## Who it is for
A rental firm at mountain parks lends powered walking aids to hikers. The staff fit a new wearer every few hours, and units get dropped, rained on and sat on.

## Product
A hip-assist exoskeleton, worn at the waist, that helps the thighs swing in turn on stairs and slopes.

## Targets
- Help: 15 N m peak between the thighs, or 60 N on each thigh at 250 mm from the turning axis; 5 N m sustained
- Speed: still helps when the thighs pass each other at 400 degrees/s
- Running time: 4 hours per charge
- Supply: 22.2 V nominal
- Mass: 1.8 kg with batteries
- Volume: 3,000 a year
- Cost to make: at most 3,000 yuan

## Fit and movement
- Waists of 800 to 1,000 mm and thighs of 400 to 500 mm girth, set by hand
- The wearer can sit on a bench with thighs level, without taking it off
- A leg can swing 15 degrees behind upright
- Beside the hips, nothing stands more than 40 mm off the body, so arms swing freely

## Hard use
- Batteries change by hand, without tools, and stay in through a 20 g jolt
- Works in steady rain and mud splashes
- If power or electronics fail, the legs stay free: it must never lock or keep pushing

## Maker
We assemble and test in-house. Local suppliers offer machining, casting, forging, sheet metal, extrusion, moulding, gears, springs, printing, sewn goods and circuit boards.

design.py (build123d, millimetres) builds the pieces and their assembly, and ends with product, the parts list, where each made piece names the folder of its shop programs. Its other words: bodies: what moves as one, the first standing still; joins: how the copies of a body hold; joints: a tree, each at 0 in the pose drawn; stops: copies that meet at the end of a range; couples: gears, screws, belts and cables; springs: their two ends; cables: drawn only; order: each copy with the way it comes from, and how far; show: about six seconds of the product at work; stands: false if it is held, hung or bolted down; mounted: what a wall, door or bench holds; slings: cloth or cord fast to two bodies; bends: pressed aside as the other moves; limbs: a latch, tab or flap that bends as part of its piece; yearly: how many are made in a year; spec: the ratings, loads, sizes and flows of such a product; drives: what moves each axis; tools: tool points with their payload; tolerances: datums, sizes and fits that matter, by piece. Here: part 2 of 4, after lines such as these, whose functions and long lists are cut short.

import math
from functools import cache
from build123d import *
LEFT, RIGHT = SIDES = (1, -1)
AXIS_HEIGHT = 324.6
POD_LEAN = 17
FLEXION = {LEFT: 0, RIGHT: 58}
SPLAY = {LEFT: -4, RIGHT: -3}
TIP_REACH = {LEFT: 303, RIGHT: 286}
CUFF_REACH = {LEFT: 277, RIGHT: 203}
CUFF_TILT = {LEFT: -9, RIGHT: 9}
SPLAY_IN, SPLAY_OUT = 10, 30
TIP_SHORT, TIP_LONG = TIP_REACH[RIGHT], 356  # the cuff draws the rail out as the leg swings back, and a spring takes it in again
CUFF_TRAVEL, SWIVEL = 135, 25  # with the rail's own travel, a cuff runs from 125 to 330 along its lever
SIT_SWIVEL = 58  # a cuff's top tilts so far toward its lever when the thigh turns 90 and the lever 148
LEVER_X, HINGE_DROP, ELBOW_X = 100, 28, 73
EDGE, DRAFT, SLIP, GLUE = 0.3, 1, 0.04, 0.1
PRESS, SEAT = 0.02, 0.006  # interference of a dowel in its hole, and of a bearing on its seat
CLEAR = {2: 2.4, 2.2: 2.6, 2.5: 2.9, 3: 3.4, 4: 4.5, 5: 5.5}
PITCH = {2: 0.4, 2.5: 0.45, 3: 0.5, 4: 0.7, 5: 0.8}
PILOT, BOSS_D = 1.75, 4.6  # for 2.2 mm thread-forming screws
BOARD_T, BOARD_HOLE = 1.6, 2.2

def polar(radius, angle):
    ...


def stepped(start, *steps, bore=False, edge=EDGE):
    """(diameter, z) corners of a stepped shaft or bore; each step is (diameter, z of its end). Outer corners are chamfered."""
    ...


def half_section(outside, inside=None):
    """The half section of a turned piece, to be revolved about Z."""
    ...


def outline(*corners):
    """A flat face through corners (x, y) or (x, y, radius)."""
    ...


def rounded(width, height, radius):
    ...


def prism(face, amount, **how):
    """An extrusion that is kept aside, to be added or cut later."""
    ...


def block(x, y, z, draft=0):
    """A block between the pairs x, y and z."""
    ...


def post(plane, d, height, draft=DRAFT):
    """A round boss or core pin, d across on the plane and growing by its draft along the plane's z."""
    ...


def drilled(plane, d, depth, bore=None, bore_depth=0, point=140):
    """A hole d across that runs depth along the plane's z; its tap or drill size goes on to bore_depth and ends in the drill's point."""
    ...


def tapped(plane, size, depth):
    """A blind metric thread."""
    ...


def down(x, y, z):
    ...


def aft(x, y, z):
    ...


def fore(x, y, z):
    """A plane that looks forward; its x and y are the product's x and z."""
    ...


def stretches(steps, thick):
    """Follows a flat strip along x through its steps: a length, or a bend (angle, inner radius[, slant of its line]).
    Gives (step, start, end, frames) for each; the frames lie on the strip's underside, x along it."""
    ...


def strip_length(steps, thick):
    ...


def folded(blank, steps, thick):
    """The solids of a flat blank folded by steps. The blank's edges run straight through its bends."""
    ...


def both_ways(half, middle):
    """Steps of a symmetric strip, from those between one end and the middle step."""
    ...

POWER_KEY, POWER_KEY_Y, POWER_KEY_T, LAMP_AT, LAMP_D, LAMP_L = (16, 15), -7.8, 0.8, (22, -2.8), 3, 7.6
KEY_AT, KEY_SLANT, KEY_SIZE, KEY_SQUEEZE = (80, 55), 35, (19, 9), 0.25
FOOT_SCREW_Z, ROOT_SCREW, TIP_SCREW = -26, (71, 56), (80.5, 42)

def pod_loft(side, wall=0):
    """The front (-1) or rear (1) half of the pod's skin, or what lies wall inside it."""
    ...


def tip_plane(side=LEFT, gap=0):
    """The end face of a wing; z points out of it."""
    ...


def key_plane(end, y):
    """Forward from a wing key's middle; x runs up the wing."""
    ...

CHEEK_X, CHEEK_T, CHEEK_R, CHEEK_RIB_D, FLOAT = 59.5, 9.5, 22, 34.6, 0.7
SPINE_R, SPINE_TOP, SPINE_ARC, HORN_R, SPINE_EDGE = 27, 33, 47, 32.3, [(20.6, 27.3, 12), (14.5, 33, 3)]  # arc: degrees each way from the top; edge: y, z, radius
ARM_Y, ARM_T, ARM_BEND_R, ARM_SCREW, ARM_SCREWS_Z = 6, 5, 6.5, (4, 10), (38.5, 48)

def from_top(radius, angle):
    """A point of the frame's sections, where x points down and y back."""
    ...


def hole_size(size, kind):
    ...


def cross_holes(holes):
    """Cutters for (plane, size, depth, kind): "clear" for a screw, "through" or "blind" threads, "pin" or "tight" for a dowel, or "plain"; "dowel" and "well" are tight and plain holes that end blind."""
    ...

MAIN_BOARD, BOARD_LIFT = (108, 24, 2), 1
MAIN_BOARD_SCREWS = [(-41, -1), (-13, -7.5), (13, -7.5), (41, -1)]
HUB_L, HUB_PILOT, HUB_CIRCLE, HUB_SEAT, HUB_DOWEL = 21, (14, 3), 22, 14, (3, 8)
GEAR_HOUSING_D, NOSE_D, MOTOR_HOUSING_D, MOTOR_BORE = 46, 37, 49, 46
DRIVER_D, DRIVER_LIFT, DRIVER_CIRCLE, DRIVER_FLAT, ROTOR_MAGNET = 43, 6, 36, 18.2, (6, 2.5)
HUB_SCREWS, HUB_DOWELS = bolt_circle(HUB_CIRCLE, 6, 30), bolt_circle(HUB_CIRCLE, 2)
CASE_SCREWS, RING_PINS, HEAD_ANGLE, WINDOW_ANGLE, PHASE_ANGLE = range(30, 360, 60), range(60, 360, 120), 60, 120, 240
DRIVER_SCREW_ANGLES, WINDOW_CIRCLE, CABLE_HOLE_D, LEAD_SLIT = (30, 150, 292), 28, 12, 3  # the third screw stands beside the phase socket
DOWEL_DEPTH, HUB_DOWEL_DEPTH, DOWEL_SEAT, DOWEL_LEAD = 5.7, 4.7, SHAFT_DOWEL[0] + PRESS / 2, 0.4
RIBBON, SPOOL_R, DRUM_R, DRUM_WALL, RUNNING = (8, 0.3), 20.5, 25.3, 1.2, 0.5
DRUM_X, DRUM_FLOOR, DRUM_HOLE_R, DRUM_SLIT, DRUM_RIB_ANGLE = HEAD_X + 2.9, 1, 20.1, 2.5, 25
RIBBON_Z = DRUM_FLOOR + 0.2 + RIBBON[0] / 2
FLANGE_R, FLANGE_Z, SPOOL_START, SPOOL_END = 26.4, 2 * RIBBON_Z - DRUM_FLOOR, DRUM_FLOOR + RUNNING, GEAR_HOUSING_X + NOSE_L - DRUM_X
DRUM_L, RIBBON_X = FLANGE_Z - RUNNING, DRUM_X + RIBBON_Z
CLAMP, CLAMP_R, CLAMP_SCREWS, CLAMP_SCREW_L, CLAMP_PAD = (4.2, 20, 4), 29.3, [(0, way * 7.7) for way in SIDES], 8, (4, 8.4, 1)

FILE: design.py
CLAMP_SEAT = Plane(origin=(*from_top(CLAMP_R, SPINE_ARC), RIBBON_X), x_dir=(*from_top(1, SPINE_ARC), 0), z_dir=(*from_top(1, SPINE_ARC + 90), 0))
CLAMP_PAD_Z = DRUM_WALL + RIBBON[1] - CLAMP_PAD[2] / 5


def make_spool():
    """The read head's lead runs in the slit of its hub; the ribbon is folded once and laid into the flange's open notch with its plugs on."""
    back, bore = FLANGE_Z + DRUM_WALL, NOSE_D + GLUE
    with BuildPart() as spool:
        revolve(half_section([(2 * SPOOL_R - 0.2, SPOOL_START), (2 * SPOOL_R, FLANGE_Z), (2 * FLANGE_R, FLANGE_Z), (2 * FLANGE_R, back), (2 * SPOOL_R, back), (2 * SPOOL_R, SPOOL_END)],
                             [(bore + 0.2, SPOOL_START), (bore, FLANGE_Z), (bore, SPOOL_END)]), Axis.Z)
        add(spool_slit(), mode=Mode.SUBTRACT)
        with BuildSketch(Plane.XY.offset(FLANGE_Z)):
            Rectangle(2 * FLANGE_R, RIBBON[0] + 1, align=(Align.MIN, Align.CENTER))
            Circle(SPOOL_R, mode=Mode.SUBTRACT)
        extrude(amount=DRUM_WALL, mode=Mode.SUBTRACT)
    return spool.part


def spool_slit():
    return prism(Plane.XY.offset(SPOOL_END) * Rot(0, 0, HEAD_ANGLE) * Pos(SPOOL_R - 0.6, 0) * Face.make_rect(4.8, 1.5), -SPOOL_END, taper=-DRAFT / 2)


def drum_room(grow=0):
    return Solid.make_cone(DRUM_R + grow, DRUM_R + 0.1 + grow, DRUM_L - DRUM_FLOOR + grow, Plane.XY.offset(DRUM_FLOOR - grow))


def make_drum():
    """x points down. Two ribs under the spine centre it."""
    with BuildPart() as drum:
        add(Solid.make_cone(DRUM_R + DRUM_WALL, DRUM_R + DRUM_WALL + 0.1, DRUM_L))
        with BuildSketch(Plane.XY.offset(DRUM_L)):
            with Locations(*[Rot(0, 0, 180 + way * DRUM_RIB_ANGLE) for way in SIDES]):
                Rectangle(SPINE_R, 2 * DRUM_WALL, align=(Align.MIN, Align.CENTER))
            Circle(SPINE_R, mode=Mode.INTERSECT)
            Circle(DRUM_R, mode=Mode.SUBTRACT)
        extrude(amount=-3, taper=DRAFT / 2)
        for start, end in ((DRUM_R, 0), (SPINE_R, 2 * RIBBON_Z)):
            with BuildSketch(Plane.XY.offset(DRUM_L).rotated((0, 0, 180 - SPINE_ARC))):
                with Locations((start, 0)):
                    Rectangle(HORN_R - start, DRUM_WALL + 0.1, align=(Align.MIN, Align.MAX))
            extrude(amount=end - DRUM_L, taper=DRAFT / 2)
        add(drum_room(), mode=Mode.SUBTRACT)
        Hole(DRUM_HOLE_R)
        add(drum_slit(), mode=Mode.SUBTRACT)
    return drum.part


def drum_slit(grow=0):
    return Rot(0, 0, 180 - SPINE_ARC) * block((DRUM_R - 2, HORN_R + 1), (-DRUM_WALL - DRUM_SLIT - grow, grow - DRUM_WALL), (DRUM_FLOOR - grow, 2 * RIBBON_Z), -DRAFT / 2)


def clamp_room(grow=0):
    """For the drum's ear and the pad."""
    return [block((-CLAMP[0], CLAMP[0]), (-half - grow, half + grow), (0, top + grow)) for half, top in ((RIBBON_Z + 0.05, DRUM_WALL), (CLAMP_PAD[1] / 2 + GLUE, CLAMP_PAD_Z + CLAMP_PAD[2]))]


def make_ribbon_clamp():
    with BuildPart() as clamp:
        extrude(rounded(*CLAMP[:2], 1), CLAMP[2], taper=DRAFT / 2)
        add(clamp_room(), mode=Mode.SUBTRACT)
        with Locations(*CLAMP_SCREWS):
            Hole(CLEAR[2] / 2)
    return clamp.part


def make_ribbon_pad():
    with BuildPart() as pad:
        extrude(rounded(*CLAMP_PAD[:2], 0.5), CLAMP_PAD[2])
    return pad.part


# ---------------------------------------------------------------- Boards and keys
MAIN_BOARD_Z = SPINE_TOP + BOARD_LIFT
KEY_WALL, KEY_ROOF, KEY_PEG_D, PLUNGER_D, PLUNGER_Z = 1.5, 0.9, 1.2, 2.2, 2.35
WING_KEY_PEGS = [(0, way * (KEY_SIZE[1] - KEY_WALL) / 2) for way in SIDES]
WING_KEY_TOP, KEY_RIBS = Plane.XY.offset(13).rotated((0, 24, 0)), 7
DRIVER_TURN = 30  # of the board's own axes in the case
DRIVER_BOARD_SCREWS = [polar(DRIVER_CIRCLE / 2, angle + DRIVER_TURN) for angle in DRIVER_SCREW_ANGLES]
KEY_BOARD, KEY_BOARD_LIFT, KEY_BOARD_SCREWS = (22, 13, 1.5), 9, [(-5.6, 0), (5.6, 0)]


def bare_board(face, screws, pegs=()):
    with BuildPart() as board:
        extrude(face, BOARD_T)
        with Locations(*screws):
            Hole(BOARD_HOLE / 2)
        for peg in pegs:
            with Locations(peg):
                Hole(KEY_PEG_D / 2)
    return board.part


def make_main_board():
    return bare_board(rounded(*MAIN_BOARD), MAIN_BOARD_SCREWS)


def driver_outline():
    """The phase leads come up past the flat."""
    with BuildSketch() as face:
        Circle(DRIVER_D / 2)
        with Locations(Rot(0, 0, PHASE_ANGLE + DRIVER_TURN) * Pos(DRIVER_FLAT, 0)):
            Rectangle(DRIVER_D, DRIVER_D, align=(Align.MIN, Align.CENTER), mode=Mode.SUBTRACT)
    return face.sketch


def make_driver_board():
    return bare_board(driver_outline(), DRIVER_BOARD_SCREWS)


def make_key_board():
    return bare_board(rounded(*KEY_BOARD), KEY_BOARD_SCREWS, WING_KEY_PEGS)


def key_body(size, top, inset=0):
    return prism(rounded(size[0] - 2 * inset, size[1] - 2 * inset, max(1.8 - inset, 0.5)), 25, taper=DRAFT / 2).split(top.offset(-inset * KEY_ROOF / KEY_WALL), Keep.BOTTOM)


def rubber_key(size, top, pegs, ribs=0):
    """A hollow key, bonded round its rim over the switch and placed by two pegs; its thin roof gives, and its plunger ends just over the switch."""
    with BuildPart() as key:
        add(key_body(size, top))
        add(key_body(size, top, KEY_WALL), mode=Mode.SUBTRACT)
        add(post(Plane.XY.offset(PLUNGER_Z), PLUNGER_D, top.origin.Z, DRAFT / 2).split(top.offset(-KEY_ROOF / 2), Keep.BOTTOM))
        add([Solid.make_cylinder((KEY_PEG_D - GLUE) / 2, BOARD_T, down(x, y, 0)) for x, y in pegs])
        for k in range(ribs):
            with BuildSketch(top):
                with Locations(((k - (ribs - 1) / 2) * 2.2, 0)):
                    Rectangle(1, size[1] - 3)
            extrude(amount=0.4, dir=(0, 0, 1))
    return key.part


def make_power_key():
    """A rubber skin, bonded all round its hole in the front shell; its plunger ends just over the switch."""
    foot = Plane(origin=(0, POWER_KEY_Y, MAIN_BOARD_Z + BOARD_T + PLUNGER_Z))
    with BuildPart() as key:
        add(pod_loft(-1, -GLUE - POWER_KEY_T))
        add(prism(foot.offset(-5) * rounded(*POWER_KEY, 1.8), 15), mode=Mode.INTERSECT)
        add(pod_loft(-1, -GLUE), mode=Mode.SUBTRACT)
        add(post(foot, PLUNGER_D, 8) & pod_loft(-1, -GLUE - POWER_KEY_T / 2))
    return key.part


def make_wing_key():
    return rubber_key(KEY_SIZE, WING_KEY_TOP, WING_KEY_PEGS, KEY_RIBS)


# ---------------------------------------------------------------- Levers
# Lever frame: origin on the splay hinge, z up the lever, y toward the thigh.
HINGE_X = LEVER_X - ELBOW_X
#              inner edge    outer edge   half depth, fullness
ELBOW_ROWS = [((-1.5, -20), (-1.5, 20), 20, 0.55),
              ((5, -19.5), (8, 19.5), 18.5, 0.55),
              ((10.5, -19.5), (19, 16), 15.5, 0.57),
              ((14.5, -21), (29.5, 7), 12, 0.63),
              ((16.5, -23.5), (35.5, -7), 10, 0.72),
              ((17.4, -27), (36.7, -20), 9.2, 0.8),
              ((17.5, -32), (36.5, -31), 9, 0.8),
              ((17.5, -40), (36.5, -40), 9, 0.8)]
# The splay hinge takes the drive's torque on two flanged bushes, one in each ear: 1,140 N and 47 MPa at peak.
BUSH, BUSH_FLANGE, TONGUE_T, TONGUE_ROOT, TONGUE_LEAD = (6, 8, 4), (12, 1), 9, 2, 1
FORGING_DRAFT, EAR_R, FORK_W, FORK_FLOOR, EAR_SEAT = 4, 9.7, TONGUE_T + 2 * BUSH_FLANGE[1] + 0.1, 7, (9, 8.6)
ELBOW_BORE_DEPTH, ELBOW_THREAD = 21, 7
HINGE_PIN_D, TONGUE_BORE, BUSH_BORE = 5.984, 5.96, 6.02  # the pin is f7, as the bushes ask; they close to between 5.99 and 6.055
TUBE, TUBE_WALL, TUBE_TOP, COPE_R = (19, 16, 5), 1.2, 5.5, 10.2
COLLAR, COLLAR_L, COLLAR_SOCKET, COLLAR_END, COLLAR_EDGE = (23, 20, 7), 8, 5, 254, 0.8
TUBE_END = COLLAR_END - COLLAR_L + COLLAR_SOCKET - HINGE_DROP
BAR, KNUCKLE_END, KNUCKLE_PIN, HOOK_PIN = (16.4, 13.4, 3.7), 34, (3, 16, 13), (2, 16, 29)  # pins: across, long, below the hinge
RAIL, RAIL_ROOM, RAIL_SLOT = (12, 11, 2.5), (8.8, 7.4, 1), 4.6
SPIGOT, PLUG_L, RAIL_PIN = (8.6, 7.2, 1.5), 8, (2, 12)
TIP_L, TIP_R, TIP_EDGE, TIP_EYE, TIP_BUFFER_T = 6, 4.5, 4, (2, 2.5), 2  # eye: across, below the rail
SHOE, SHOE_L, SHOE_PIN, SPRING_WELL = (16.3, 13.3, 3.7), 12, (2, 16, 4.5), (10, 10)  # pin: across, long, above the rail
CARRIAGE, CARRIAGE_L, CARRIAGE_WALL, CARRIAGE_PIN = (8.5, 7, 1.4), 20, 1.1, (2, 8)
STUD_D, BALL_D, BALL_FLAT, BALL_Y = 4, 8, 2, 25
STUD_L, STUD_NECK = BALL_Y + 3.2, (3, 8, 15)  # neck: across, and where its taper starts and ends under the ball's middle
RAIL_L = 2 * PLUG_L + TIP_BUFFER_T + CARRIAGE_L + CUFF_TRAVEL
RAIL_PINS = [PLUG_L / 2, RAIL_L - PLUG_L / 2]
TIP_TO_CUFF = TIP_L + PLUG_L + TIP_BUFFER_T + CARRIAGE_L / 2  # with the carriage on its buffer
SHOE_RISE = TIP_L + RAIL_L + HINGE_DROP  # a tip's reach less this is its shoe's depth under the hinge
# The guides let the stud lean 5.3 degrees, 0.6 at the liner and 0.9 at the collar; their slots leave it 1 and 1.5 a side.
CUFF_SLOT_W, LINER_SLOT_W, COLLAR_LEAD = 7, 6, 1.5
CUFF_SLOT_TOP = TIP_SHORT - TIP_TO_CUFF - CUFF_TRAVEL - HINGE_DROP
RAIL_BUFFER = (13, SPRING_WELL[0], TIP_SHORT - SHOE_RISE - SHOE_L - KNUCKLE_END)  # outside, bore, long: it takes the 94 mJ of a rail that flies back in 2 mm
LINER_L = TUBE_END - (TIP_LONG - SHOE_RISE)  # the liner's end stops the shoe
SPRING_TOP = HOOK_PIN[2] + HOOK_PIN[0] / 2
# One spring serves both levers, hooked on a pin at each end: 0.7 N with the rail in, 5.7 N with it out.
RAIL_SPRING = {side: {"wire": 0.6, "outer": 8.5, "active_coils": 32, "free_length": 34, "fitted_length": TIP_REACH[side] - SHOE_RISE - SHOE_PIN[2] - SHOE_PIN[0] / 2 - SPRING_TOP} for side in SIDES}


def elbow_section(inner, outer, depth, full):
    """A section across the bend; its halves lean in from the parting by the forging's draft."""
    a, b = Vector(inner[0], 0, inner[1]), Vector(outer[0], 0, outer[1])
    middle, halves = (a + b) / 2, []
    for way in SIDES:
        out = Vector(0, way * depth, 0)
        quarters = [Edge.make_bezier(end, end + out * full + (middle - end).normalized() * depth * full * math.tan(math.radians(FORGING_DRAFT)), middle + out + (end - middle) * full, middle + out) for end in (a, b)]
        points = [quarters[0] @ (k / 5) for k in range(5)] + [quarters[1] @ (1 - k / 5) for k in range(6)]
        halves.append(Edge.make_spline(points, [(quarters[0] % 0) * quarters[0].length / 5, (quarters[1] % 0) * -quarters[1].length / 5], parameters=list(range(11)), scale=False))
    return Wire(halves)


@cache
def elbow_loft():
    return Solid.make_loft([elbow_section(*row) for row in ELBOW_ROWS])


def ear_waste():
    """What is milled from the forging's end to round the fork's ears, as a face in x and z."""
    with BuildSketch() as face:
        with Locations((HINGE_X, -HINGE_DROP)):
            Rectangle(30, 15, align=(Align.CENTER, Align.MAX))
        with Locations((HINGE_X, -HINGE_DROP)):
            Circle(EAR_R, mode=Mode.SUBTRACT)
    return face.sketch


def elbow_face(y, z):
    """Into the elbow from its flange, at a point of the hub's bolt circle."""
    return Plane(origin=(0, z, -y), z_dir=(1, 0, 0))


def make_elbow():
    """A forging, solution-treated and aged to T6 before it is milled."""
    with BuildPart() as elbow:
        add(elbow_loft())
        split(bisect_by=Plane.YZ, keep=Keep.TOP)
        extrude(Plane.XZ * ear_waste(), 12, both=True, mode=Mode.SUBTRACT)
        with Locations((HINGE_X, 0, FORK_FLOOR - HINGE_DROP)):
            Box(40, FORK_W, 30, align=(Align.CENTER, Align.CENTER, Align.MAX), mode=Mode.SUBTRACT)
        add(Solid.make_cylinder(BUSH[1] / 2, 24, aft(HINGE_X, -12, -HINGE_DROP)), mode=Mode.SUBTRACT)
        add([Solid.make_cylinder(EAR_SEAT[0] / 2, 4, plane(HINGE_X, way * EAR_SEAT[1], -HINGE_DROP)) for way, plane in ((1, aft), (-1, fore))], mode=Mode.SUBTRACT)
        add(drilled(elbow_face(0, 0), HUB_PILOT[0], ELBOW_BORE_DEPTH), mode=Mode.SUBTRACT)
        add([tapped(elbow_face(*at), 3, ELBOW_THREAD) for at in HUB_SCREWS], mode=Mode.SUBTRACT)
        add([drilled(elbow_face(*at), HUB_DOWEL[0] - PRESS, HUB_DOWEL_DEPTH) for at in HUB_DOWELS], mode=Mode.SUBTRACT)
    return elbow.part


HINGE_PIN_L, HINGE_SCREW, HINGE_THREAD = 2 * EAR_SEAT[1] + 0.4, 4, 7.2
HINGE_PIN_OUTSIDE = stepped(0, (HINGE_PIN_D, HINGE_PIN_L))


def make_hinge_pin():
    """It slips through the bushes and is pressed through the tongue."""
    with BuildPart() as pin:
        revolve(half_section(HINGE_PIN_OUTSIDE), Axis.Z)
        Hole((HINGE_SCREW - PITCH[HINGE_SCREW]) / 2)
        add([Solid.make_cylinder(HINGE_SCREW / 2, HINGE_THREAD, plane) for plane in (Plane.XY, down(0, 0, HINGE_PIN_L))], mode=Mode.SUBTRACT)
    return pin.part


def tongue_outline():
    """The knuckle's head in x and z: two flats meet the fork's floor at the ends of the splay."""
    radius, half = FORK_FLOOR - 0.03, BAR[0] / 2 + 1
    (x0, z0), (x1, z1) = polar(radius, 90 - SPLAY_OUT), polar(radius, 90 + SPLAY_IN)
    with BuildSketch() as face:
        with BuildLine():
            Polyline((x0, z0), (half, z0 - (half - x0) * math.tan(math.radians(SPLAY_OUT))), (half, -KNUCKLE_END), (-half, -KNUCKLE_END), (-half, z1 - (half + x1) * math.tan(math.radians(SPLAY_IN))), (x1, z1))
            ThreePointArc((x1, z1), (0, radius), (x0, z0))
        make_face()
    return face.sketch


def across(width, z):
    """Into a lever's side, from +x."""
    return Plane(origin=(width / 2, 0, z), z_dir=(-1, 0, 0))


def knuckle_holes():
    return [(aft(0, -TONGUE_T / 2, 0), TONGUE_BORE, TONGUE_T, "pin"), *[(across(BAR[0], -z), d, BAR[0], "tight") for d, _, z in (KNUCKLE_PIN, HOOK_PIN)],
            (Plane.XY.offset(-KNUCKLE_END), *SPRING_WELL, "well")]


def make_knuckle():
    with BuildPart() as knuckle:
        extrude(Plane.XY.offset(-KNUCKLE_END) * rounded(*BAR), KNUCKLE_END + FORK_FLOOR)
        extrude(Plane.XZ * tongue_outline(), BAR[1], both=True, mode=Mode.INTERSECT)
        flank = [(TONGUE_T / 2, -COPE_R, TONGUE_ROOT), (BAR[1], -COPE_R), (BAR[1], FORK_FLOOR), (TONGUE_T / 2 - TONGUE_LEAD, FORK_FLOOR), (TONGUE_T / 2, FORK_FLOOR - TONGUE_LEAD)]
        for way in SIDES:
            extrude(Plane.YZ * outline(*[(way * y, *rest) for y, *rest in flank]), BAR[0], both=True, mode=Mode.SUBTRACT)
        add(cross_holes(knuckle_holes()), mode=Mode.SUBTRACT)
    return knuckle.part


def tube_section():
    with BuildSketch() as section:
        RectangleRounded(*TUBE)
        RectangleRounded(TUBE[0] - 2 * TUBE_WALL, TUBE[1] - 2 * TUBE_WALL, TUBE[2] - TUBE_WALL, mode=Mode.SUBTRACT)
    return section.sketch


def tube_holes():
    return [(across(TUBE[0], -KNUCKLE_PIN[2]), KNUCKLE_PIN[0], TUBE[0], "pin")]


def make_tube():
    with BuildPart() as tube:
        extrude(Plane.XY.offset(-TUBE_END) * tube_section(), TUBE_END - TUBE_TOP)
        Cylinder(COPE_R, 20, rotation=(90, 0, 0), mode=Mode.SUBTRACT)
        with BuildSketch(Plane.XZ):
            with Locations((0, -TUBE_END)):
                SlotCenterToCenter(2 * (TUBE_END - CUFF_SLOT_TOP), CUFF_SLOT_W, rotation=90)
        extrude(amount=-TUBE[1], mode=Mode.SUBTRACT)
        add(cross_holes(tube_holes()), mode=Mode.SUBTRACT)
    return tube.part


def rail_section():
    with BuildSketch() as section:
        RectangleRounded(*RAIL)
        RectangleRounded(*RAIL_ROOM, mode=Mode.SUBTRACT)
        Rectangle(RAIL_SLOT, RAIL[1], align=(Align.CENTER, Align.MIN), mode=Mode.SUBTRACT)
    return section.sketch


def rail_holes():
    return [(across(RAIL[0], z), RAIL_PIN[0], RAIL[0], "tight") for z in RAIL_PINS]


def make_rail():
    with BuildPart() as rail:
        extrude(rail_section(), RAIL_L)
        add(cross_holes(rail_holes()), mode=Mode.SUBTRACT)
    return rail.part


COLLAR_SEAT = (TUBE[0] + 2 * GLUE, TUBE[1] + 2 * GLUE, TUBE[2] + GLUE)
COLLAR_GUIDE = (RAIL[0] + 0.8, RAIL[1] + 0.8, RAIL[2] + 0.4)


def make_collar():
    with BuildPart() as collar:
        extrude(rounded(*COLLAR), COLLAR_L)
        chamfer(collar.edges().filter_by(Axis.Z, reverse=True), COLLAR_EDGE)
        extrude(Plane.XY.offset(COLLAR_L) * rounded(*COLLAR_SEAT), -COLLAR_SOCKET, mode=Mode.SUBTRACT)
        extrude(rounded(*COLLAR_GUIDE), COLLAR_L, mode=Mode.SUBTRACT)
        half = CUFF_SLOT_W / 2
        mouth = [(half + COLLAR_LEAD, 0), (half, COLLAR_LEAD), (half, COLLAR_L)]
        extrude(Plane.XZ * outline(*mouth, *[(-x, z) for x, z in mouth[::-1]]), -COLLAR[1], mode=Mode.SUBTRACT)  # the stud's gap and its lead-in
    return collar.part


def liner_section():
    with BuildSketch() as section:
        RectangleRounded(*BAR)
        RectangleRounded(RAIL[0] + 0.3, RAIL[1] + 0.3, RAIL[2] + 0.15, mode=Mode.SUBTRACT)
        Rectangle(LINER_SLOT_W, BAR[1], align=(Align.CENTER, Align.MIN), mode=Mode.SUBTRACT)
    return section.sketch


def make_liner():
    """The rail's bearing in the tube's end."""
    with BuildPart() as liner:
        extrude(liner_section(), LINER_L)
    return liner.part


def plug_hole(z):
    return [(across(SPIGOT[0], z), RAIL_PIN[0], SPIGOT[0], "pin")]


def tip_holes():
    return [*plug_hole(PLUG_L / 2), (across(RAIL[0], -TIP_EYE[1]), TIP_EYE[0], RAIL[0], "plain")]


def make_tip():
    with BuildPart() as tip:
        extrude(rounded(*RAIL[:2], TIP_R), -TIP_L)
        fillet(tip.edges().group_by(Axis.Z)[0], TIP_EDGE)
        extrude(rounded(*SPIGOT), PLUG_L)
        add(cross_holes(tip_holes()), mode=Mode.SUBTRACT)
    return tip.part


def make_tip_buffer():
    with BuildPart() as buffer:
        extrude(rounded(*SPIGOT), TIP_BUFFER_T)
    return buffer.part


def shoe_holes():
    return [*plug_hole(-PLUG_L / 2), (across(SHOE[0], SHOE_PIN[2]), SHOE_PIN[0], SHOE[0], "tight"), (down(0, 0, SHOE_L), *SPRING_WELL, "well")]


def make_shoe():
    """It guides the rail's upper end in the tube. Its pin only holds the spring, and the tube's walls keep it in."""
    with BuildPart() as shoe:
        extrude(rounded(*SHOE), SHOE_L)
        extrude(rounded(*SPIGOT), -PLUG_L)
        add(cross_holes(shoe_holes()), mode=Mode.SUBTRACT)
    return shoe.part


def make_rail_buffer():
    """A sleeve round the spring, bonded to the knuckle: the rail's inward stop."""
    with BuildPart() as buffer:
        Cylinder(RAIL_BUFFER[0] / 2, RAIL_BUFFER[2], align=(Align.CENTER, Align.CENTER, Align.MIN))
        Hole(RAIL_BUFFER[1] / 2)
    return buffer.part


def coil_spring(data):
    with BuildPart() as spring:
        Cylinder(data["outer"] / 2, data["fitted_length"], align=(Align.CENTER, Align.CENTER, Align.MIN))
        Hole(data["outer"] / 2 - data["wire"])
    return spring.part


def make_left_rail_spring():
    return coil_spring(RAIL_SPRING[LEFT])


def make_right_rail_spring():
    return coil_spring(RAIL_SPRING[RIGHT])


def carriage_inside(play=0):
    return CARRIAGE[0] - 2 * CARRIAGE_WALL - play, CARRIAGE[1] - 2 * CARRIAGE_WALL - play, CARRIAGE[2] - CARRIAGE_WALL


CARRIAGE_CORE = carriage_inside(0.1)


def carriage_holes(size):
    return [(fore(0, size[1] / 2, 0), STUD_D, size[1], "pin"), (across(size[0], 0), CARRIAGE_PIN[0], size[0], "pin")]


def make_carriage():
    """A sliding sleeve round the core."""
    with BuildPart() as carriage:
        extrude(rounded(*CARRIAGE), CARRIAGE_L / 2, both=True)
        extrude(rounded(*carriage_inside()), CARRIAGE_L / 2, both=True, mode=Mode.SUBTRACT)
        add(cross_holes(carriage_holes(CARRIAGE)), mode=Mode.SUBTRACT)
    return carriage.part


def make_carriage_core():
    """It holds the ball stud, and spreads its moment along the sleeve."""
    with BuildPart() as core:
        extrude(rounded(*CARRIAGE_CORE), CARRIAGE_L / 2, both=True)
        add(cross_holes(carriage_holes(CARRIAGE_CORE)), mode=Mode.SUBTRACT)
    return core.part


SHANK_D, BALL_TOP = STUD_D - SLIP, math.sqrt(BALL_D**2 - BALL_FLAT**2) / 2
SHANK = [*stepped(-STUD_L, (SHANK_D, 0))[:2], (SHANK_D, -STUD_NECK[2]), (STUD_NECK[0], -STUD_NECK[1])]


def stud_holes():
    return [(across(SHANK_D, -BALL_Y), CARRIAGE_PIN[0], SHANK_D, "tight")]


def make_ball_stud():
    """A cross pin holds it in the carriage's core, and the rail's walls hold the pin."""
    with BuildPart() as stud:
        Sphere(BALL_D / 2)
        split(bisect_by=Plane.XY.offset(BALL_TOP), keep=Keep.BOTTOM)
        revolve(half_section([*SHANK, (STUD_NECK[0], 0)]), Axis.Z)
        add(cross_holes(stud_holes()), mode=Mode.SUBTRACT)
    return stud.part


# ---------------------------------------------------------------- Cuffs
# Cuff frame: origin in the ball, y toward the thigh. The plate's two flat wings sweep back from a rounded middle.
CUFF_SWEEP, CUFF_R, CUFF_APEX, CUFF_T, RIM_H = 30, 36, -2.5, 2.5, 3.8
CUFF_EDGE = [(63.5, 28, 7), (18, 36, 40)]
RIM, POCKET, BAR_UNDER = (15.5, 27, 17), (18.5, 58.5, 24, 15), 1.3
PEAK, PEAK_BASE, PEAK_Y, SOCKET_D, SOCKET_WALL, SOCKET_TOP = (12, 22), (30, 66), (-3.8, 6.4), 8.2, 2, 3.5
CAP, CAP_T, CAP_SCREWS = (11, 22, 4), 2, (-7.6, 7.6)
WEB_T, BAND_W, BAND_PAD, CUFF_PAD_T = 1, 30, (46, 3), 3
TAB, TAB_T, TAB_START, TAB_R, STITCH = (42, 45), 3, 2, (14, 2), (3, 0.3, 0.3)  # stitch channel: from the edge, wide, deep
BAND_START, BAND_TURN_AT, BAND_TURN, BAND_RUN, BUCKLE_AT, BUCKLE_ARC, BUCKLE_GAP = 10, 54, (40, 8), 14, 125, 30, 8
PAD_FRONT, PAD_R, PAD_WING, PAD_HEIGHT, PAD_LUG = 9.5, 12, 50, (39, 32), (16, 52)
SCALLOP, PAD_SLIT_X, LUG_FOLD = (13, 19, 5), 11.6, 65  # in sitting the lever lies in a scallop of the plate (half width, floor, radius), and folds the pad's lug back
PULL_TAB, PULL_TAB_Z = (18, 21, 1), 43
HANGER_W, HANGER_START, ADJUSTER_Z = 15, 34, 73
WING_ROOT = Vector(CUFF_R * math.sin(math.radians(CUFF_SWEEP)), CUFF_APEX + CUFF_R * math.sin(math.radians(CUFF_SWEEP)) * math.tan(math.radians(CUFF_SWEEP)))


def wing_plane(along=0, out=0):
    """On the plate's +x wing: x runs along it, y up, z outward."""
    way = Vector(*polar(1, CUFF_SWEEP))
    return Plane(origin=WING_ROOT + way * along, x_dir=way, z_dir=(way.Y, -way.X, 0)).offset(out)


def behind_cuff(out):
    """All that lies behind the plate's front face, moved outward by out."""
    apex, far = CUFF_APEX - out / math.cos(math.radians(CUFF_SWEEP)), 110
    rise = apex + far * math.tan(math.radians(CUFF_SWEEP))
    return prism(outline((0, apex, CUFF_R + out), (far, rise), (far, 120), (-far, 120), (-far, rise)), 80, both=True)


def front_view(face, taper=0):
    """A face in x and z, drawn forward through the cuff."""
    return prism(Plane.XZ.offset(-45) * face, 55, taper=taper)


def peak(inset):
    """The faceted boss in the plate's middle, or what lies inset inside it."""
    grow = [(base - top) / (PEAK_Y[1] - PEAK_Y[0]) for top, base in zip(PEAK, PEAK_BASE)]
    wires = []
    for y in (PEAK_Y[0] + inset, 2 * PEAK_Y[1] + inset):
        size = [top + rate * (y - PEAK_Y[0]) - 2 * inset * math.hypot(1, rate / 2) for top, rate in zip(PEAK, grow)]
        wires.append((aft(0, y, 0) * Face.make_rect(*size)).outer_wire())
    return Solid.make_loft(wires, ruled=True)


def band_tunnels(grow=0):
    """The bands pass under a bar at each end of the plate, which the tab cannot follow."""
    return [front_view(outline(*[(end * x, z * (BAND_W / 2 + 1 + grow)) for x, z in ((POCKET[1] - 1, -1), (70, -1), (70, 1), (POCKET[1] - 1, 1))]), DRAFT / 2) for end in SIDES]


def socket_mouth():
    """The stud's room: a cone for the swivel all round, and a narrower one above it for sitting; each has 2 degrees to spare."""
    cones = ((0, SWIVEL + 2), ((SIT_SWIVEL + SWIVEL) / 2, (SIT_SWIVEL - SWIVEL) / 2 + 2))
    return [Rot(-rise, 0, 0) * post(fore(0, 0, 0), STUD_NECK[0] / math.cos(math.radians(half)), 11, half) for rise, half in cones]

def make_cuff_plate():
    edge = outline(*[(sx * x, sz * z, r) for sx, sz, rows in ((1, 1, CUFF_EDGE), (-1, 1, CUFF_EDGE[::-1]), (-1, -1, CUFF_EDGE), (1, -1, CUFF_EDGE[::-1])) for x, z, r in rows])
    with BuildPart() as plate:
        add(behind_cuff(0))
        for way in SIDES:
            rim = outline((way * RIM[0], -RIM[1], RIM[2]), (way * 70, -RIM[1]), (way * 70, RIM[1]), (way * RIM[0], RIM[1], RIM[2]))
            pocket = outline((way * POCKET[0], -POCKET[2], POCKET[3]), (way * POCKET[1], -POCKET[2], 2), (way * POCKET[1], POCKET[2], 2), (way * POCKET[0], POCKET[2], POCKET[3]))
            add((front_view(rim, DRAFT / 2) - front_view(pocket, -DRAFT / 2)) & behind_cuff(RIM_H))
        add(peak(0))
        add(front_view(edge, DRAFT / 2), mode=Mode.INTERSECT)
        add([behind_cuff(-CUFF_T), peak(CUFF_T), *[tunnel & behind_cuff(BAR_UNDER) for tunnel in band_tunnels()]], mode=Mode.SUBTRACT)
        add([post(fore(0, SOCKET_TOP, z), d, 12, DRAFT / 2) & peak(CUFF_T / 2) for z, d in ((0, SOCKET_D + 2 * SOCKET_WALL), *[(z, BOSS_D) for z in CAP_SCREWS])])
        Sphere(SOCKET_D / 2, mode=Mode.SUBTRACT)
        add(post(aft(0, 0, 0), SOCKET_D, 6, DRAFT / 2), mode=Mode.SUBTRACT)
        add(socket_mouth(), mode=Mode.SUBTRACT)
        half, floor, radius = SCALLOP
        add(front_view(outline((-half, floor, radius), (half, floor, radius), (half, 2 * floor), (-half, 2 * floor)), -DRAFT / 2), mode=Mode.SUBTRACT)
        add([Solid.make_cylinder(PILOT / 2, 4.8, fore(0, SOCKET_TOP, z)) for z in CAP_SCREWS], mode=Mode.SUBTRACT)
    return plate.part


def make_socket_cap():
    """z points at the ball."""
    with BuildPart() as cap:
        extrude(rounded(*CAP), -CAP_T)
        extrude(Face(Wire.make_circle(SOCKET_D / 2 - 0.1)), SOCKET_TOP - 1.6, taper=DRAFT)
        with Locations((0, 0, SOCKET_TOP)):
            Sphere(SOCKET_D / 2, mode=Mode.SUBTRACT)
        with Locations(*[(0, z) for z in CAP_SCREWS]):
            Hole(CLEAR[2.2] / 2)
    return cap.part


PAD_CORNER_X = (PAD_FRONT - CUFF_APEX - CUFF_T / math.cos(math.radians(CUFF_SWEEP))) / math.tan(math.radians(CUFF_SWEEP))
PAD_MIDDLE = 2 * (PAD_CORNER_X - (PAD_R + CUFF_PAD_T) * math.tan(math.radians(CUFF_SWEEP / 2)))
CUFF_PAD_STEPS = both_ways([PAD_WING, (CUFF_SWEEP, PAD_R)], PAD_MIDDLE)


def cuff_pad_blank():
    length = strip_length(CUFF_PAD_STEPS, CUFF_PAD_T)
    high, low = PAD_HEIGHT
    side = [(0, low, 10), (PAD_WING - 12, high, 30)]
    lug = [(length / 2 - x, z, radius) for x, z, radius in ((PAD_SLIT_X, high, 1), (PAD_SLIT_X, SCALLOP[1], 1.5), (PAD_LUG[0] / 2, SCALLOP[1], 1.5), (PAD_LUG[0] / 2, PAD_LUG[1], 3))]
    top = [*side, *lug, *[(length - x, y, r) for x, y, r in (*side, *lug)[::-1]]]
    return outline(*top, *[(length - x, -y, r) for x, y, r in side], *[(x, -y, r) for x, y, r in side[::-1]])


def soft_piece(blank, steps, thick):
    with BuildPart() as piece:
        add(folded(blank, steps, thick))
    return piece.part


def webbing_blank(steps, width, thick=WEB_T):
    return outline(*[(x * strip_length(steps, thick), y * width / 2) for x, y in ((0, -1), (1, -1), (1, 1), (0, 1))])


def make_cuff_pad():
    return soft_piece(cuff_pad_blank(), CUFF_PAD_STEPS, CUFF_PAD_T)


BAND_LEAD = [BAND_TURN_AT - BAND_START, (-BAND_TURN[0], BAND_TURN[1]), BAND_RUN]
BAND_SIDE = wing_plane(BAND_START).location * list(stretches(BAND_LEAD, WEB_T))[-1][3][-1]
BAND_HEADING = CUFF_SWEEP + BAND_TURN[0]
THIGH_R = BAND_SIDE.position.X / math.sin(math.radians(BAND_HEADING))
THIGH_Y = BAND_SIDE.position.Y + THIGH_R * math.cos(math.radians(BAND_HEADING))
SHORT_BAND_STEPS = [*BAND_LEAD, (BAND_HEADING - BUCKLE_AT + BUCKLE_GAP / 2, THIGH_R), 1]
# The long band turns round the buckle's bar; its tail sets the girth, 350 to 550.
BAND_BAR_AT, BAND_BAR_R, BAND_TAIL = 9, 1, 110
TAIL_R = THIGH_R + WEB_T + 2 * BAND_BAR_R
LONG_BAND_STEPS = [*BAND_LEAD, (BAND_HEADING + BUCKLE_AT + BAND_BAR_AT - 360, THIGH_R), 0.5, (180, BAND_BAR_R), 0.5, (math.degrees(BAND_TAIL / TAIL_R), TAIL_R), 1]
BAND_PAD_STEPS = both_ways([BAND_RUN - 3], (2 * BAND_HEADING - 360, THIGH_R - BAND_PAD[1]))


def make_short_band():
    return soft_piece(webbing_blank(SHORT_BAND_STEPS, BAND_W), SHORT_BAND_STEPS, WEB_T)


def make_long_band():
    return soft_piece(webbing_blank(LONG_BAND_STEPS, BAND_W), LONG_BAND_STEPS, WEB_T)


def band_pad_blank():
    length = strip_length(BAND_PAD_STEPS, BAND_PAD[1])
    return Pos(length / 2, 0) * rounded(length, BAND_PAD[0], 6)


def make_band_pad():
    return soft_piece(band_pad_blank(), BAND_PAD_STEPS, BAND_PAD[1])


def tab_outline(inset=0):
    (length, width), (big, small) = TAB, TAB_R
    return outline(*[(x, way * (width / 2 - inset), max(radius - inset, 0.5)) for x, way, radius in ((inset, -1, big), (length - inset, -1, small), (length - inset, 1, small), (inset, 1, big))])


def make_tab():
    with BuildPart() as tab:
        extrude(tab_outline(), TAB_T)
        with BuildSketch(Plane.XY.offset(TAB_T)):
            add(tab_outline(STITCH[0] - STITCH[1] / 2))
            add(tab_outline(STITCH[0] + STITCH[1] / 2), mode=Mode.SUBTRACT)
        extrude(amount=-STITCH[2], mode=Mode.SUBTRACT)
    return tab.part


def make_pull_tab():
    with BuildPart() as tab:
        extrude(rounded(*PULL_TAB), 2 * WEB_T)
    return tab.part


# ---------------------------------------------------------------- Frames of the links
AXIS = Pos(0, 0, AXIS_HEIGHT)
POD = AXIS * Rot(-POD_LEAN, 0, 0)
FACING = {LEFT: Location(), RIGHT: Rot(0, 0, 180)}
HIP = {side: AXIS * Rot(-FLEXION[side], 0, 0) for side in SIDES}
LEVER = {side: HIP[side] * Pos(side * LEVER_X, 0, -HINGE_DROP) * Rot(0, -side * SPLAY[side], 0) for side in SIDES}
RAIL_END = {side: LEVER[side] * Pos(0, 0, HINGE_DROP + TIP_L - TIP_REACH[side]) for side in SIDES}
SLIDER = {side: LEVER[side] * Pos(0, 0, HINGE_DROP - CUFF_REACH[side]) for side in SIDES}
CUFF = {side: SLIDER[side] * Pos(0, BALL_Y, 0) * Rot(CUFF_TILT[side], 0, 0) for side in SIDES}

# ---------------------------------------------------------------- Docks and packs
# Dock frame: x along the pack, z outward from the belt. Both docks and both packs are the same pieces.
DOCK_AT, DOCK_SWEEP, DOCK_RISE = (100.5, 34, 66.5), 60, 33
DOCK_FLOOR, DOCK_WALL, DOCK_RIM, DOCK_NOSE, DOCK_END, DOCK_BAR_H = 2, 1.6, 9, [(-5.5, 16.2, 1), (6, 19.4)], 114, 12.5
PACK_START, PACK_END, PACK_HALF, PACK_R, PACK_GAP = 4.3, 104, (19, 22), 4, 0.3
TRAY_T, PACK_WALL, PACK_H, PACK_CROWN, PACK_EDGE = 1.5, 1.4, 21.5, 2, 3.4
CELL, CELL_X = (78, 34, 5.8), 61.5
DOCK_END_SCREWS, DOCK_SCREW, BELT_SCREWS, LINK_SCREWS = [(109.3, -15), (109.3, 15)], (34, 0), [(22, -4), (66, 0), (95, 0)], [(-1.5, -12.5), (0.6, 15.2)]
# The latch rocks on a pin. Its tooth lies on a ledge of the pack straight over that pin, so a pull on the pack can't open it. The sizes below count from the dock's floor.
LATCH_X, LATCH_STEM = (-2.8, 1), (4, 20)
PIVOT_Z, LATCH_PIN, LATCH_HUB, LATCH_SWING, LATCH_LUG = 3, (2, 8), (5.2, 0.6), 15, (1.5, 6, 6)  # hub: across, proud; lug: thick, wide, high
LEDGE_Y, LEDGE_Z, CATCH_DEPTH, CATCH_PLAY, TOOTH_END, TOOTH_H, TOOTH_RAMP = 0.8, 11, 1.6, 0.15, 7.3, 4.5, 43  # the ramp reaches 2.2 past the ledge's edge, more than a pack can stray
SPRING_Y, SPRING_Z, SPRING_PEG = 8, 8, (2.9, 4.5)
BAY_Y, BAY_TOP, BAY_WALL = (-1.5, 7.7), 16.4, 1.2  # the pack's blind bay for the tooth
WEDGES_Y, WEDGE_H, RIB_T, LEAD_IN, TOE_PLAY = (-12.5, 11.5), 6, 1.4, 1, 0.25  # wedges push the pack toward its toe as it comes down
TOE, SWING_ROOM, PACK_SWING = (2.8, 16), 0.9, 18  # the pack hooks under the dock's end bar, and swings about the bar's edge
CONTACTS, CONTACTS_AT, CONTACT_PEGS, LEAD_SLOT_Y, LEAD_SLOT_W = (7, 11, 6), (15.2, -4.5), (-3.5, 3.5), -7, 5.6
GUARD_BOARD, GUARD_X, GUARD_Z, GUARD_SCREWS = (12.4, 33, 1.2), 16, 7.2, [(18.4, -13.5), (18.4, 13.5)]
LINK_WALL, LINK_END, SEAL_GAP, SEAL_T = 1.6, PACK_START - SWING_ROOM, 2, 3
THUMB_DISH, THUMB_DISH_AT = (11, 24, 0.5), (-3.6, 1)
LINK_NEAR, LINK_FAR = [(-23, 0), (-14, 16, 7), (17, 7, 5), (18.5, 0)], [(-21, 0), (-19.5, 22, 7), (19.5, 22, 7), (21, 0)]


def dock_plane(side):
    level = Vector(side * polar(1, DOCK_SWEEP)[0], polar(1, DOCK_SWEEP)[1], 0)
    along = level * polar(1, DOCK_RISE)[0] + Vector(0, 0, polar(1, DOCK_RISE)[1])
    return Plane(origin=(side * DOCK_AT[0], DOCK_AT[1], AXIS_HEIGHT + DOCK_AT[2]), x_dir=along, z_dir=(side * level.Y, -abs(level.X), 0))


DOCK = {side: dock_plane(side).location for side in SIDES}


def pack_outline(grow=0, start=PACK_START, end=PACK_END, radii=None):
    half = lambda x: PACK_HALF[0] + (PACK_HALF[1] - PACK_HALF[0]) * (x - PACK_START) / (PACK_END - PACK_START) + grow
    near, far = radii or (PACK_R + grow,) * 2
    return outline((start, -half(start), near), (end, -half(end), far), (end, half(end), far), (start, half(start), near))


def dock_bar_room(grow=0):
    return prism(pack_outline(PACK_GAP + grow, PACK_END + PACK_GAP + DOCK_WALL + 0.3 - grow, DOCK_END - DOCK_WALL + grow, (1, 3)), DOCK_BAR_H - DOCK_FLOOR + 3 * grow, taper=DRAFT)


def toe_window():
    return block((PACK_END - 2.8, PACK_END + TOE[0] + 1), (-TOE[1] / 2 - 0.6, TOE[1] / 2 + 0.6), (0, DOCK_FLOOR + TRAY_T + TOE_PLAY), DRAFT)


LATCH_MIDDLE, LUG_GAP = sum(LATCH_X) / 2, LATCH_X[1] - LATCH_X[0] + 2 * LATCH_HUB[1] + 0.3


def dock_holes():
    length = LUG_GAP + 2 * LATCH_LUG[0]
    return [(Plane(origin=(LATCH_MIDDLE - length / 2, 0, DOCK_FLOOR + PIVOT_Z), z_dir=(1, 0, 0)), LATCH_PIN[0], length, "tight")]


def moulded_dock():
    grow, (thick, wide, high) = PACK_GAP + DOCK_WALL + 0.2, LATCH_LUG
    with BuildPart() as dock:
        extrude(pack_outline(grow, end=DOCK_END, radii=(0.5, 5)), DOCK_BAR_H, taper=DRAFT / 2)
        add(block((0, PACK_END - 6), (-30, 30), (DOCK_RIM, 20)), mode=Mode.SUBTRACT)
        extrude(Plane.XY.offset(DOCK_FLOOR) * pack_outline(PACK_GAP, 0, PACK_END + PACK_GAP), 15, taper=-DRAFT / 2, mode=Mode.SUBTRACT)
        add([dock_bar_room(), toe_window()], mode=Mode.SUBTRACT)
        add([post(Plane(origin=(x, y, 0)), 7.4, DOCK_BAR_H - 1, DRAFT / 2) for x, y in DOCK_END_SCREWS])
        add([post(down(x, y, DOCK_BAR_H), CLEAR[3], DOCK_BAR_H, DRAFT / 2) for x, y in DOCK_END_SCREWS], mode=Mode.SUBTRACT)
        extrude(outline(*DOCK_NOSE, *[(x, -y, *radius) for x, y, *radius in DOCK_NOSE[::-1]]), DOCK_FLOOR)
        for way in SIDES:
            extrude(Plane(origin=(LATCH_MIDDLE + way * (LUG_GAP + thick) / 2, 0, DOCK_FLOOR)) * rounded(thick, wide, 0.3), high, taper=DRAFT / 2)
        add(post(down(LATCH_MIDDLE, SPRING_Y, DOCK_FLOOR + SPRING_PEG[1]), SPRING_PEG[0], SPRING_PEG[1]))
        for y in WEDGES_Y:
            foot, top = PACK_START - 0.1, LINK_END - 0.2
            add(Solid.make_loft([(Pos((2 + end) / 2 + k / 20, y, DOCK_FLOOR + k * WEDGE_H) * Face.make_rect(end - 2 - k / 10, RIB_T - k / 5)).outer_wire() for k, end in enumerate((foot, top))], ruled=True))
        extrude(Pos(CONTACTS_AT[0] / 2 - 2, LEAD_SLOT_Y) * rounded(CONTACTS_AT[0], LEAD_SLOT_W, 1), DOCK_FLOOR, mode=Mode.SUBTRACT)  # the leads pass under the pack
        add([prism(Pos(x, 0) * rounded(length, 24, 4), DOCK_FLOOR) for x, length in ARM_WINDOWS], mode=Mode.SUBTRACT)
        with Locations((*DOCK_SCREW, DOCK_FLOOR)):
            CounterSinkHole(CLEAR[2.5] / 2, 5.6 / 2, counter_sink_angle=90)
        with Locations(*[down(x, y, 0) for x, y in LINK_SCREWS]):
            CounterSinkHole(CLEAR[2.2] / 2, 4.2 / 2, depth=DOCK_FLOOR, counter_sink_angle=90)
        with Locations(*[(CONTACTS_AT[0], CONTACTS_AT[1] + y, DOCK_FLOOR) for y in CONTACT_PEGS]):
            Hole(2 / 2)
    return dock.part


def make_dock():
    with BuildPart() as dock:
        add(moulded_dock())
        add(cross_holes(dock_holes()), mode=Mode.SUBTRACT)
    return dock.part


def link_end(side):
    """The face where a link meets its wing's seal, in the dock's frame."""
    return Plane(DOCK[side].inverse() * POD * tip_plane(side, SEAL_GAP).location)


def link_loft(side, inset=0):
    """The link's skin from the wing's end to the pack's, or what lies inset inside it."""
    near, wires = link_end(side), []
    for origin, way, corners, past in ((near.origin, near.z_dir, LINK_NEAR, -0.1), (Vector(LINK_END, 0, 0), Vector(1, 0, 0), LINK_FAR, 0.1)):
        across = (Vector(0, 1, 0) - way * way.Y).normalized()
        plane = Plane(origin=(origin.dot(way) / way.X + past * bool(inset), 0, 0), x_dir=across, z_dir=way)
        points = [(side * (y - math.copysign(inset * 1.1, y)), (z - inset * 1.15 if z else -inset / 2) / plane.y_dir.Z, *[r - inset for r in radius]) for y, z, *radius in corners]
        wires.append((plane * outline(*points)).face().outer_wire())
    return Solid.make_loft(wires, ruled=True)


def link_slot():
    half, top = LATCH_STEM
    reach = half + (top - PIVOT_Z) * math.sin(math.radians(LATCH_SWING))
    return prism(Pos(LATCH_MIDDLE, (reach - half) / 2, 5) * rounded(LATCH_X[1] - LATCH_X[0] + 0.6, reach + half + 0.8, 0.9), 25)


def link(side):
    """The cowl between wing and pack; it covers the latch."""
    with BuildPart() as cowl:
        add(link_loft(side))
        add(link_loft(side, LINK_WALL), mode=Mode.SUBTRACT)
        inside = link_loft(side, LINK_WALL / 2)
        x, y = LINK_SCREWS[1]
        add(block((x - BOSS_D / 2 + 0.2, x + BOSS_D / 2 - 0.2), (y, 25), (DOCK_FLOOR, 27), -DRAFT / 2) & inside)  # ties that boss to the wall
        for x, y in LINK_SCREWS:
            add(post(Plane(origin=(x, y, DOCK_FLOOR)), BOSS_D, 25, DRAFT / 2) & inside)
            add(post(Plane(origin=(x, y, DOCK_FLOOR)), PILOT + 0.05, 9, -DRAFT / 2), mode=Mode.SUBTRACT)
        add(link_slot(), mode=Mode.SUBTRACT)
        add(prism(Pos(*THUMB_DISH_AT, 10) * rounded(*THUMB_DISH[:2], 5), 20) - link_loft(side, THUMB_DISH[2]), mode=Mode.SUBTRACT)
    return cowl.part


def make_left_link():
    return link(LEFT)


def make_right_link():
    return link(RIGHT)


def make_latch():
    """A thumb rocks it with 3 to 5 N. Its heel lands on the dock's floor when it is shut, and its toe when it is open; the pack's edge wedges the tooth aside."""
    (x0, x1), (half, top), swing, seat = LATCH_X, LATCH_STEM, math.radians(LATCH_SWING), LATCH_SPRING["outer"] / 2 + 0.3
    toe = (half - 0.5, PIVOT_Z - (PIVOT_Z - (half - 0.5) * math.sin(swing)) / math.cos(swing))
    arm = [(toe[0], SPRING_Z - 1), (SPRING_Y - seat, SPRING_Z - 1), (SPRING_Y - seat, SPRING_Z), (SPRING_Y + seat, SPRING_Z), (SPRING_Y + seat, SPRING_Z - 1), (SPRING_Y + seat + 1, SPRING_Z - 1),
           (SPRING_Y + seat + 1, SPRING_Z + 2, 1), (half, SPRING_Z + 3.5, 1)]
    tip, under = LEDGE_Y - CATCH_DEPTH, LEDGE_Z + CATCH_PLAY
    crest = tip + (TOOTH_H - 0.4) * math.tan(math.radians(TOOTH_RAMP))
    with BuildPart() as latch:
        extrude(Plane.YZ.offset(x0) * outline((-half, 0), (-half / 2, 0), toe, *arm, (half, top, 2), (-half, top, 2)), x1 - x0, taper=DRAFT / 2)
        extrude(Plane.YZ.offset(x1) * outline((tip, under), (toe[0], under), (toe[0], under + TOOTH_H), (crest, under + TOOTH_H), (tip, under + 0.4)), TOOTH_END - x1, taper=DRAFT / 2)
        with Locations(Plane.YZ.offset(LATCH_MIDDLE).location * Pos(0, PIVOT_Z)):
            Cylinder(LATCH_HUB[0] / 2, x1 - x0 + 2 * LATCH_HUB[1])
            Hole((LATCH_PIN[0] + 0.1) / 2)
    return latch.part


LATCH_SPRING = {"wire": 0.5, "outer": 4.2, "active_coils": 7, "free_length": 12, "fitted_length": SPRING_Z}


def make_latch_spring():
    return coil_spring(LATCH_SPRING)


def pack_solid(inset):
    """The cover's skin, crowned along its length, or what lies inset inside it."""
    half = (PACK_END - PACK_START) / 2
    radius = (half**2 + PACK_CROWN**2) / 2 / PACK_CROWN
    with BuildPart() as pack:
        extrude(Plane.XY.offset(TRAY_T) * pack_outline(-inset, PACK_START + inset, PACK_END - inset), PACK_H + PACK_CROWN, taper=DRAFT / 2)
        with Locations((PACK_START + half, 0, PACK_H + PACK_CROWN - radius)):
            Cylinder(radius - inset, 60, rotation=(90, 0, 0), mode=Mode.INTERSECT)
        fillet(pack.faces().sort_by(Axis.Z)[-1].edges(), PACK_EDGE - inset)
    return pack.part


def pack_window(grow=0):
    return block((0, PACK_START + 3), (BAY_Y[0] - grow, BAY_Y[1] + grow), (0, BAY_TOP + grow), DRAFT / 2)


def make_pack_cover():
    with BuildPart() as cover:
        add(pack_solid(0))
        add([pack_solid(PACK_WALL), pack_window()], mode=Mode.SUBTRACT)
    return cover.part


BAY_END, CONTACT_WELL = TOOTH_END + SWING_ROOM + 0.2, (CONTACTS[0] + 2 * SWING_ROOM, CONTACTS[1] + 0.8)


def tray_hollows():
    """What is open from below: the tooth's way up to its ledge, and the well for the contacts with its lead-in."""
    mouth = Pos(*CONTACTS_AT) * rounded(*[size + 2 * LEAD_IN for size in CONTACT_WELL], 0.8 + LEAD_IN)
    return [block((0, BAY_END), (LEDGE_Y, BAY_Y[1]), (0, PACK_H), DRAFT / 2), prism(Pos(*CONTACTS_AT) * rounded(*CONTACT_WELL, 0.8), GUARD_Z, taper=DRAFT / 2), prism(mouth, LEAD_IN + 0.3, taper=45)]


def tray_lead_in():
    return prism(Plane.XZ * outline((PACK_START - 1, 0), (PACK_START + LEAD_IN, 0), (PACK_START, LEAD_IN), (PACK_START - 1, LEAD_IN)), 30, both=True)


def make_pack_tray():
    """The cells are shut in: a bulkhead that is bonded to the cover closes the latch's bay, and the guard board, bonded on its rim, closes the contacts' well."""
    inset = PACK_WALL + 0.1
    with BuildPart() as tray:
        extrude(pack_outline(), TRAY_T)
        with BuildSketch(Plane.XY.offset(TRAY_T)):
            add(pack_outline(-inset, PACK_START + inset, PACK_END - inset))
            add(pack_outline(-inset - 1, 0, PACK_END - inset - 1), mode=Mode.SUBTRACT)
            with Locations((CELL_X - 3, 0)):
                Rectangle(CELL[0] - 4, 50, mode=Mode.SUBTRACT)
        extrude(amount=1.2)
        extrude(Pos(PACK_END, 0) * rounded(2 * TOE[0], TOE[1], 1), TRAY_T)
        add(block((0, BAY_END + BAY_WALL), (BAY_Y[0] - BAY_WALL - 0.2, BAY_Y[1] + BAY_WALL), (TRAY_T, PACK_H + PACK_CROWN), DRAFT / 2) & pack_solid(inset))
        add(block((PACK_START, PACK_START + 3), (BAY_Y[0] + GLUE, LEDGE_Y + 1), (TRAY_T, LEDGE_Z), DRAFT / 2))
        extrude(Plane(origin=(*CONTACTS_AT, TRAY_T)) * rounded(*[size + 2 * RIB_T for size in CONTACT_WELL], 0.8 + RIB_T), GUARD_Z - TRAY_T, taper=DRAFT / 2)
        for x, y in GUARD_SCREWS:
            add(post(down(x, y, GUARD_Z), BOSS_D, GUARD_Z - TRAY_T, DRAFT / 2))
            add(post(down(x, y, GUARD_Z), PILOT + 0.05, GUARD_Z - TRAY_T + 0.3, -DRAFT / 2), mode=Mode.SUBTRACT)
        add([*tray_hollows(), tray_lead_in(), block((0, BAY_END - 0.2), (BAY_Y[0], LEDGE_Y + 0.5), (LEDGE_Z, PACK_H), -DRAFT / 2)], mode=Mode.SUBTRACT)
    return tray.part


SEAL_EDGE = [(-10.8, 14.4, 7), (7.5, 14.4, 2), (7.5, -17.3, 2), (-5, -17.3, 3), (-10.8, -4, 20)]
SEAL_HOLE, SLIT_W = (2.4, 0, 3.2), 0.4  # the hole grips the pack's four leads, which go in through a slit
DAM_X, DAM_T, DAM_LEAD = 86.8, 2, (1.5, 65.5)
DAM_EDGE = [(-2.6, 37.2), (17.9, 39.2, 1), (17.9, 55, 40), (10.6, 73.6, 9), (-2.6, 73.6)]
DAM_SLOT = (45.9, 69.5)


def seal_blank():
    with BuildSketch() as blank:
        add(outline(*SEAL_EDGE))
        with Locations(SEAL_HOLE[:2]):
            Circle(SEAL_HOLE[2] / 2, mode=Mode.SUBTRACT)
            Rectangle(10, SLIT_W, align=(Align.MIN, Align.CENTER), mode=Mode.SUBTRACT)
    return blank.sketch


def make_wing_seal():
    """Foam on the wing's end. The link's rim squeezes it by a third along the front and top; toward the wearer, where the arm leaves, the dam shuts the wing."""
    with BuildPart() as seal:
        extrude(seal_blank(), SEAL_T)
    return seal.part


def dam_blank():
    """In the pod's y and z. One slit lets in the arm and the pack's leads."""
    with BuildSketch() as blank:
        add(outline(*DAM_EDGE))
        with Locations((ARM_Y + ARM_T / 2, sum(DAM_SLOT) / 2)):
            Rectangle(ARM_T, DAM_SLOT[1] - DAM_SLOT[0], mode=Mode.SUBTRACT)
        with Locations(DAM_LEAD):
            Circle(SEAL_HOLE[2] / 2, mode=Mode.SUBTRACT)
            Rectangle(2 * ARM_Y, SLIT_W, mode=Mode.SUBTRACT)
    return blank.sketch


def make_wing_dam():
    """A foam collar on the arm; the rear shell squeezes its edge."""
    with BuildPart() as dam:
        extrude(dam_blank(), DAM_T)
    return dam.part


# ---------------------------------------------------------------- Arms
# An arm lies flat in the wing, and bends once to run behind its dock. Its blank starts on that bend.
ARM_ROOT_EDGE = [(84.2, 38.6, 4), (72, SPINE_TOP, 3), (CHEEK_X, SPINE_TOP, 2), (CHEEK_X, 55.2, 3), (66, 58.8, 5), (82, 66, 8)]
ARM_DOCK_EDGE = [(-4, -20, 6), (24, -11, 10), (98, -11, 8), (104, -20, 3), (114, -20, 3), (114, -8, 3), (101, -8, 5), (101, 8, 5), (114, 8, 3), (114, 20, 3), (104, 20, 3), (98, 11, 8), (14, 11, 8)]
ARM_BEND_Z, ARM_WINDOWS = (47.5, 70), [(50, 20), (80.5, 18)]


def arm_frames():
    """The left arm's steps, and the planes of its blank before and after the bend."""
    wing, dock = Plane(POD * aft(0, ARM_Y, 0).location), Plane(DOCK[LEFT] * down(0, 0, 0).location)
    line = wing.z_dir.cross(dock.z_dir).normalized() * -1
    x_dir, lift = line.cross(wing.z_dir), ARM_T + ARM_BEND_R
    start = (POD * Pos(0, ARM_Y, sum(ARM_BEND_Z) / 2)).position
    start += Vector(1, 0, 0) * ((dock.origin - start).dot(dock.z_dir) + lift * (1 - wing.z_dir.dot(dock.z_dir))) / dock.z_dir.X
    before = Plane(origin=start, x_dir=x_dir, z_dir=wing.z_dir)
    steps = [0, (wing.z_dir.get_angle(dock.z_dir), ARM_BEND_R), 0]
    _, run, _, frames = list(stretches(steps, ARM_T))[-1]
    return steps, before, Plane(before.location * frames[0] * Pos(-run, 0, 0)), run


ARM_STEPS, ARM_BEFORE, ARM_AFTER, ARM_BEND_L = arm_frames()


def on_wing(x, z, *radius):
    at = ARM_BEFORE.to_local_coords((POD * Pos(x, ARM_Y, z)).position)
    return (at.X, at.Y, *radius)


def on_dock(x, y, *radius):
    at = ARM_AFTER.to_local_coords((DOCK[LEFT] * Pos(x, y, 0)).position)
    return (at.X, at.Y, *radius)


def arm_holes(side):
    """(x, y, screw size, kind) in the blank; the right arm's blank is the left one's mirror image."""
    keys = [key_plane(LEFT, 0).from_local_coords(at) for at in KEY_BOARD_SCREWS]
    threads = [(*on_wing(*ROOT_SCREW), 3), *[(*on_wing(at.X, at.Z), 2) for at in keys], (*on_dock(*DOCK_SCREW), 2.5), *[(*on_dock(*at), 3) for at in (*DOCK_END_SCREWS, *BELT_SCREWS)]]
    clear = [(*on_wing(*TIP_SCREW), 2.2), *[(*on_wing(CHEEK_X + CHEEK_T / 2, z), ARM_SCREW[0]) for z in ARM_SCREWS_Z]]
    return [(x, side * y, size, kind) for holes, kind in ((threads, "through"), (clear, "clear")) for x, y, size in holes]


def arm_blank(side):
    half = (ARM_BEND_Z[1] - ARM_BEND_Z[0]) / 2
    with BuildSketch() as blank:
        add(outline((-3.5, half, 2.5), *[on_wing(*corner) for corner in ARM_ROOT_EDGE], (-1, -half), (ARM_BEND_L + 1, -half), *[on_dock(*corner) for corner in ARM_DOCK_EDGE[::-1]], (ARM_BEND_L + 1, half)))
        for x, length in ARM_WINDOWS:
            add(outline(*[on_dock(x + sx * length / 2, sy * 5, 4) for sx, sy in ((-1, -1), (1, -1), (1, 1), (-1, 1))]), mode=Mode.SUBTRACT)
    return blank.sketch if side == LEFT else mirror(blank.sketch, Plane.XZ, mode=Mode.PRIVATE)


def arm(side):
    with BuildSketch() as blank:
        add(arm_blank(side))
        for x, y, size, kind in arm_holes(side):
            with Locations((x, y)):
                Circle(hole_size(size, kind) / 2, mode=Mode.SUBTRACT)
    with BuildPart() as piece:
        add(folded(blank.sketch, ARM_STEPS, ARM_T))
    return piece.part


def make_left_arm():
    return arm(LEFT)


def make_right_arm():
    return arm(RIGHT)


def on_side(side, plane):
    """The place of a left-hand piece that lies on plane, or of its mirrored twin."""
    flip = lambda v: Vector(side * v.X, v.Y, v.Z)
    return Plane(origin=flip(plane.origin), x_dir=flip(plane.x_dir), z_dir=flip(plane.z_dir)).location
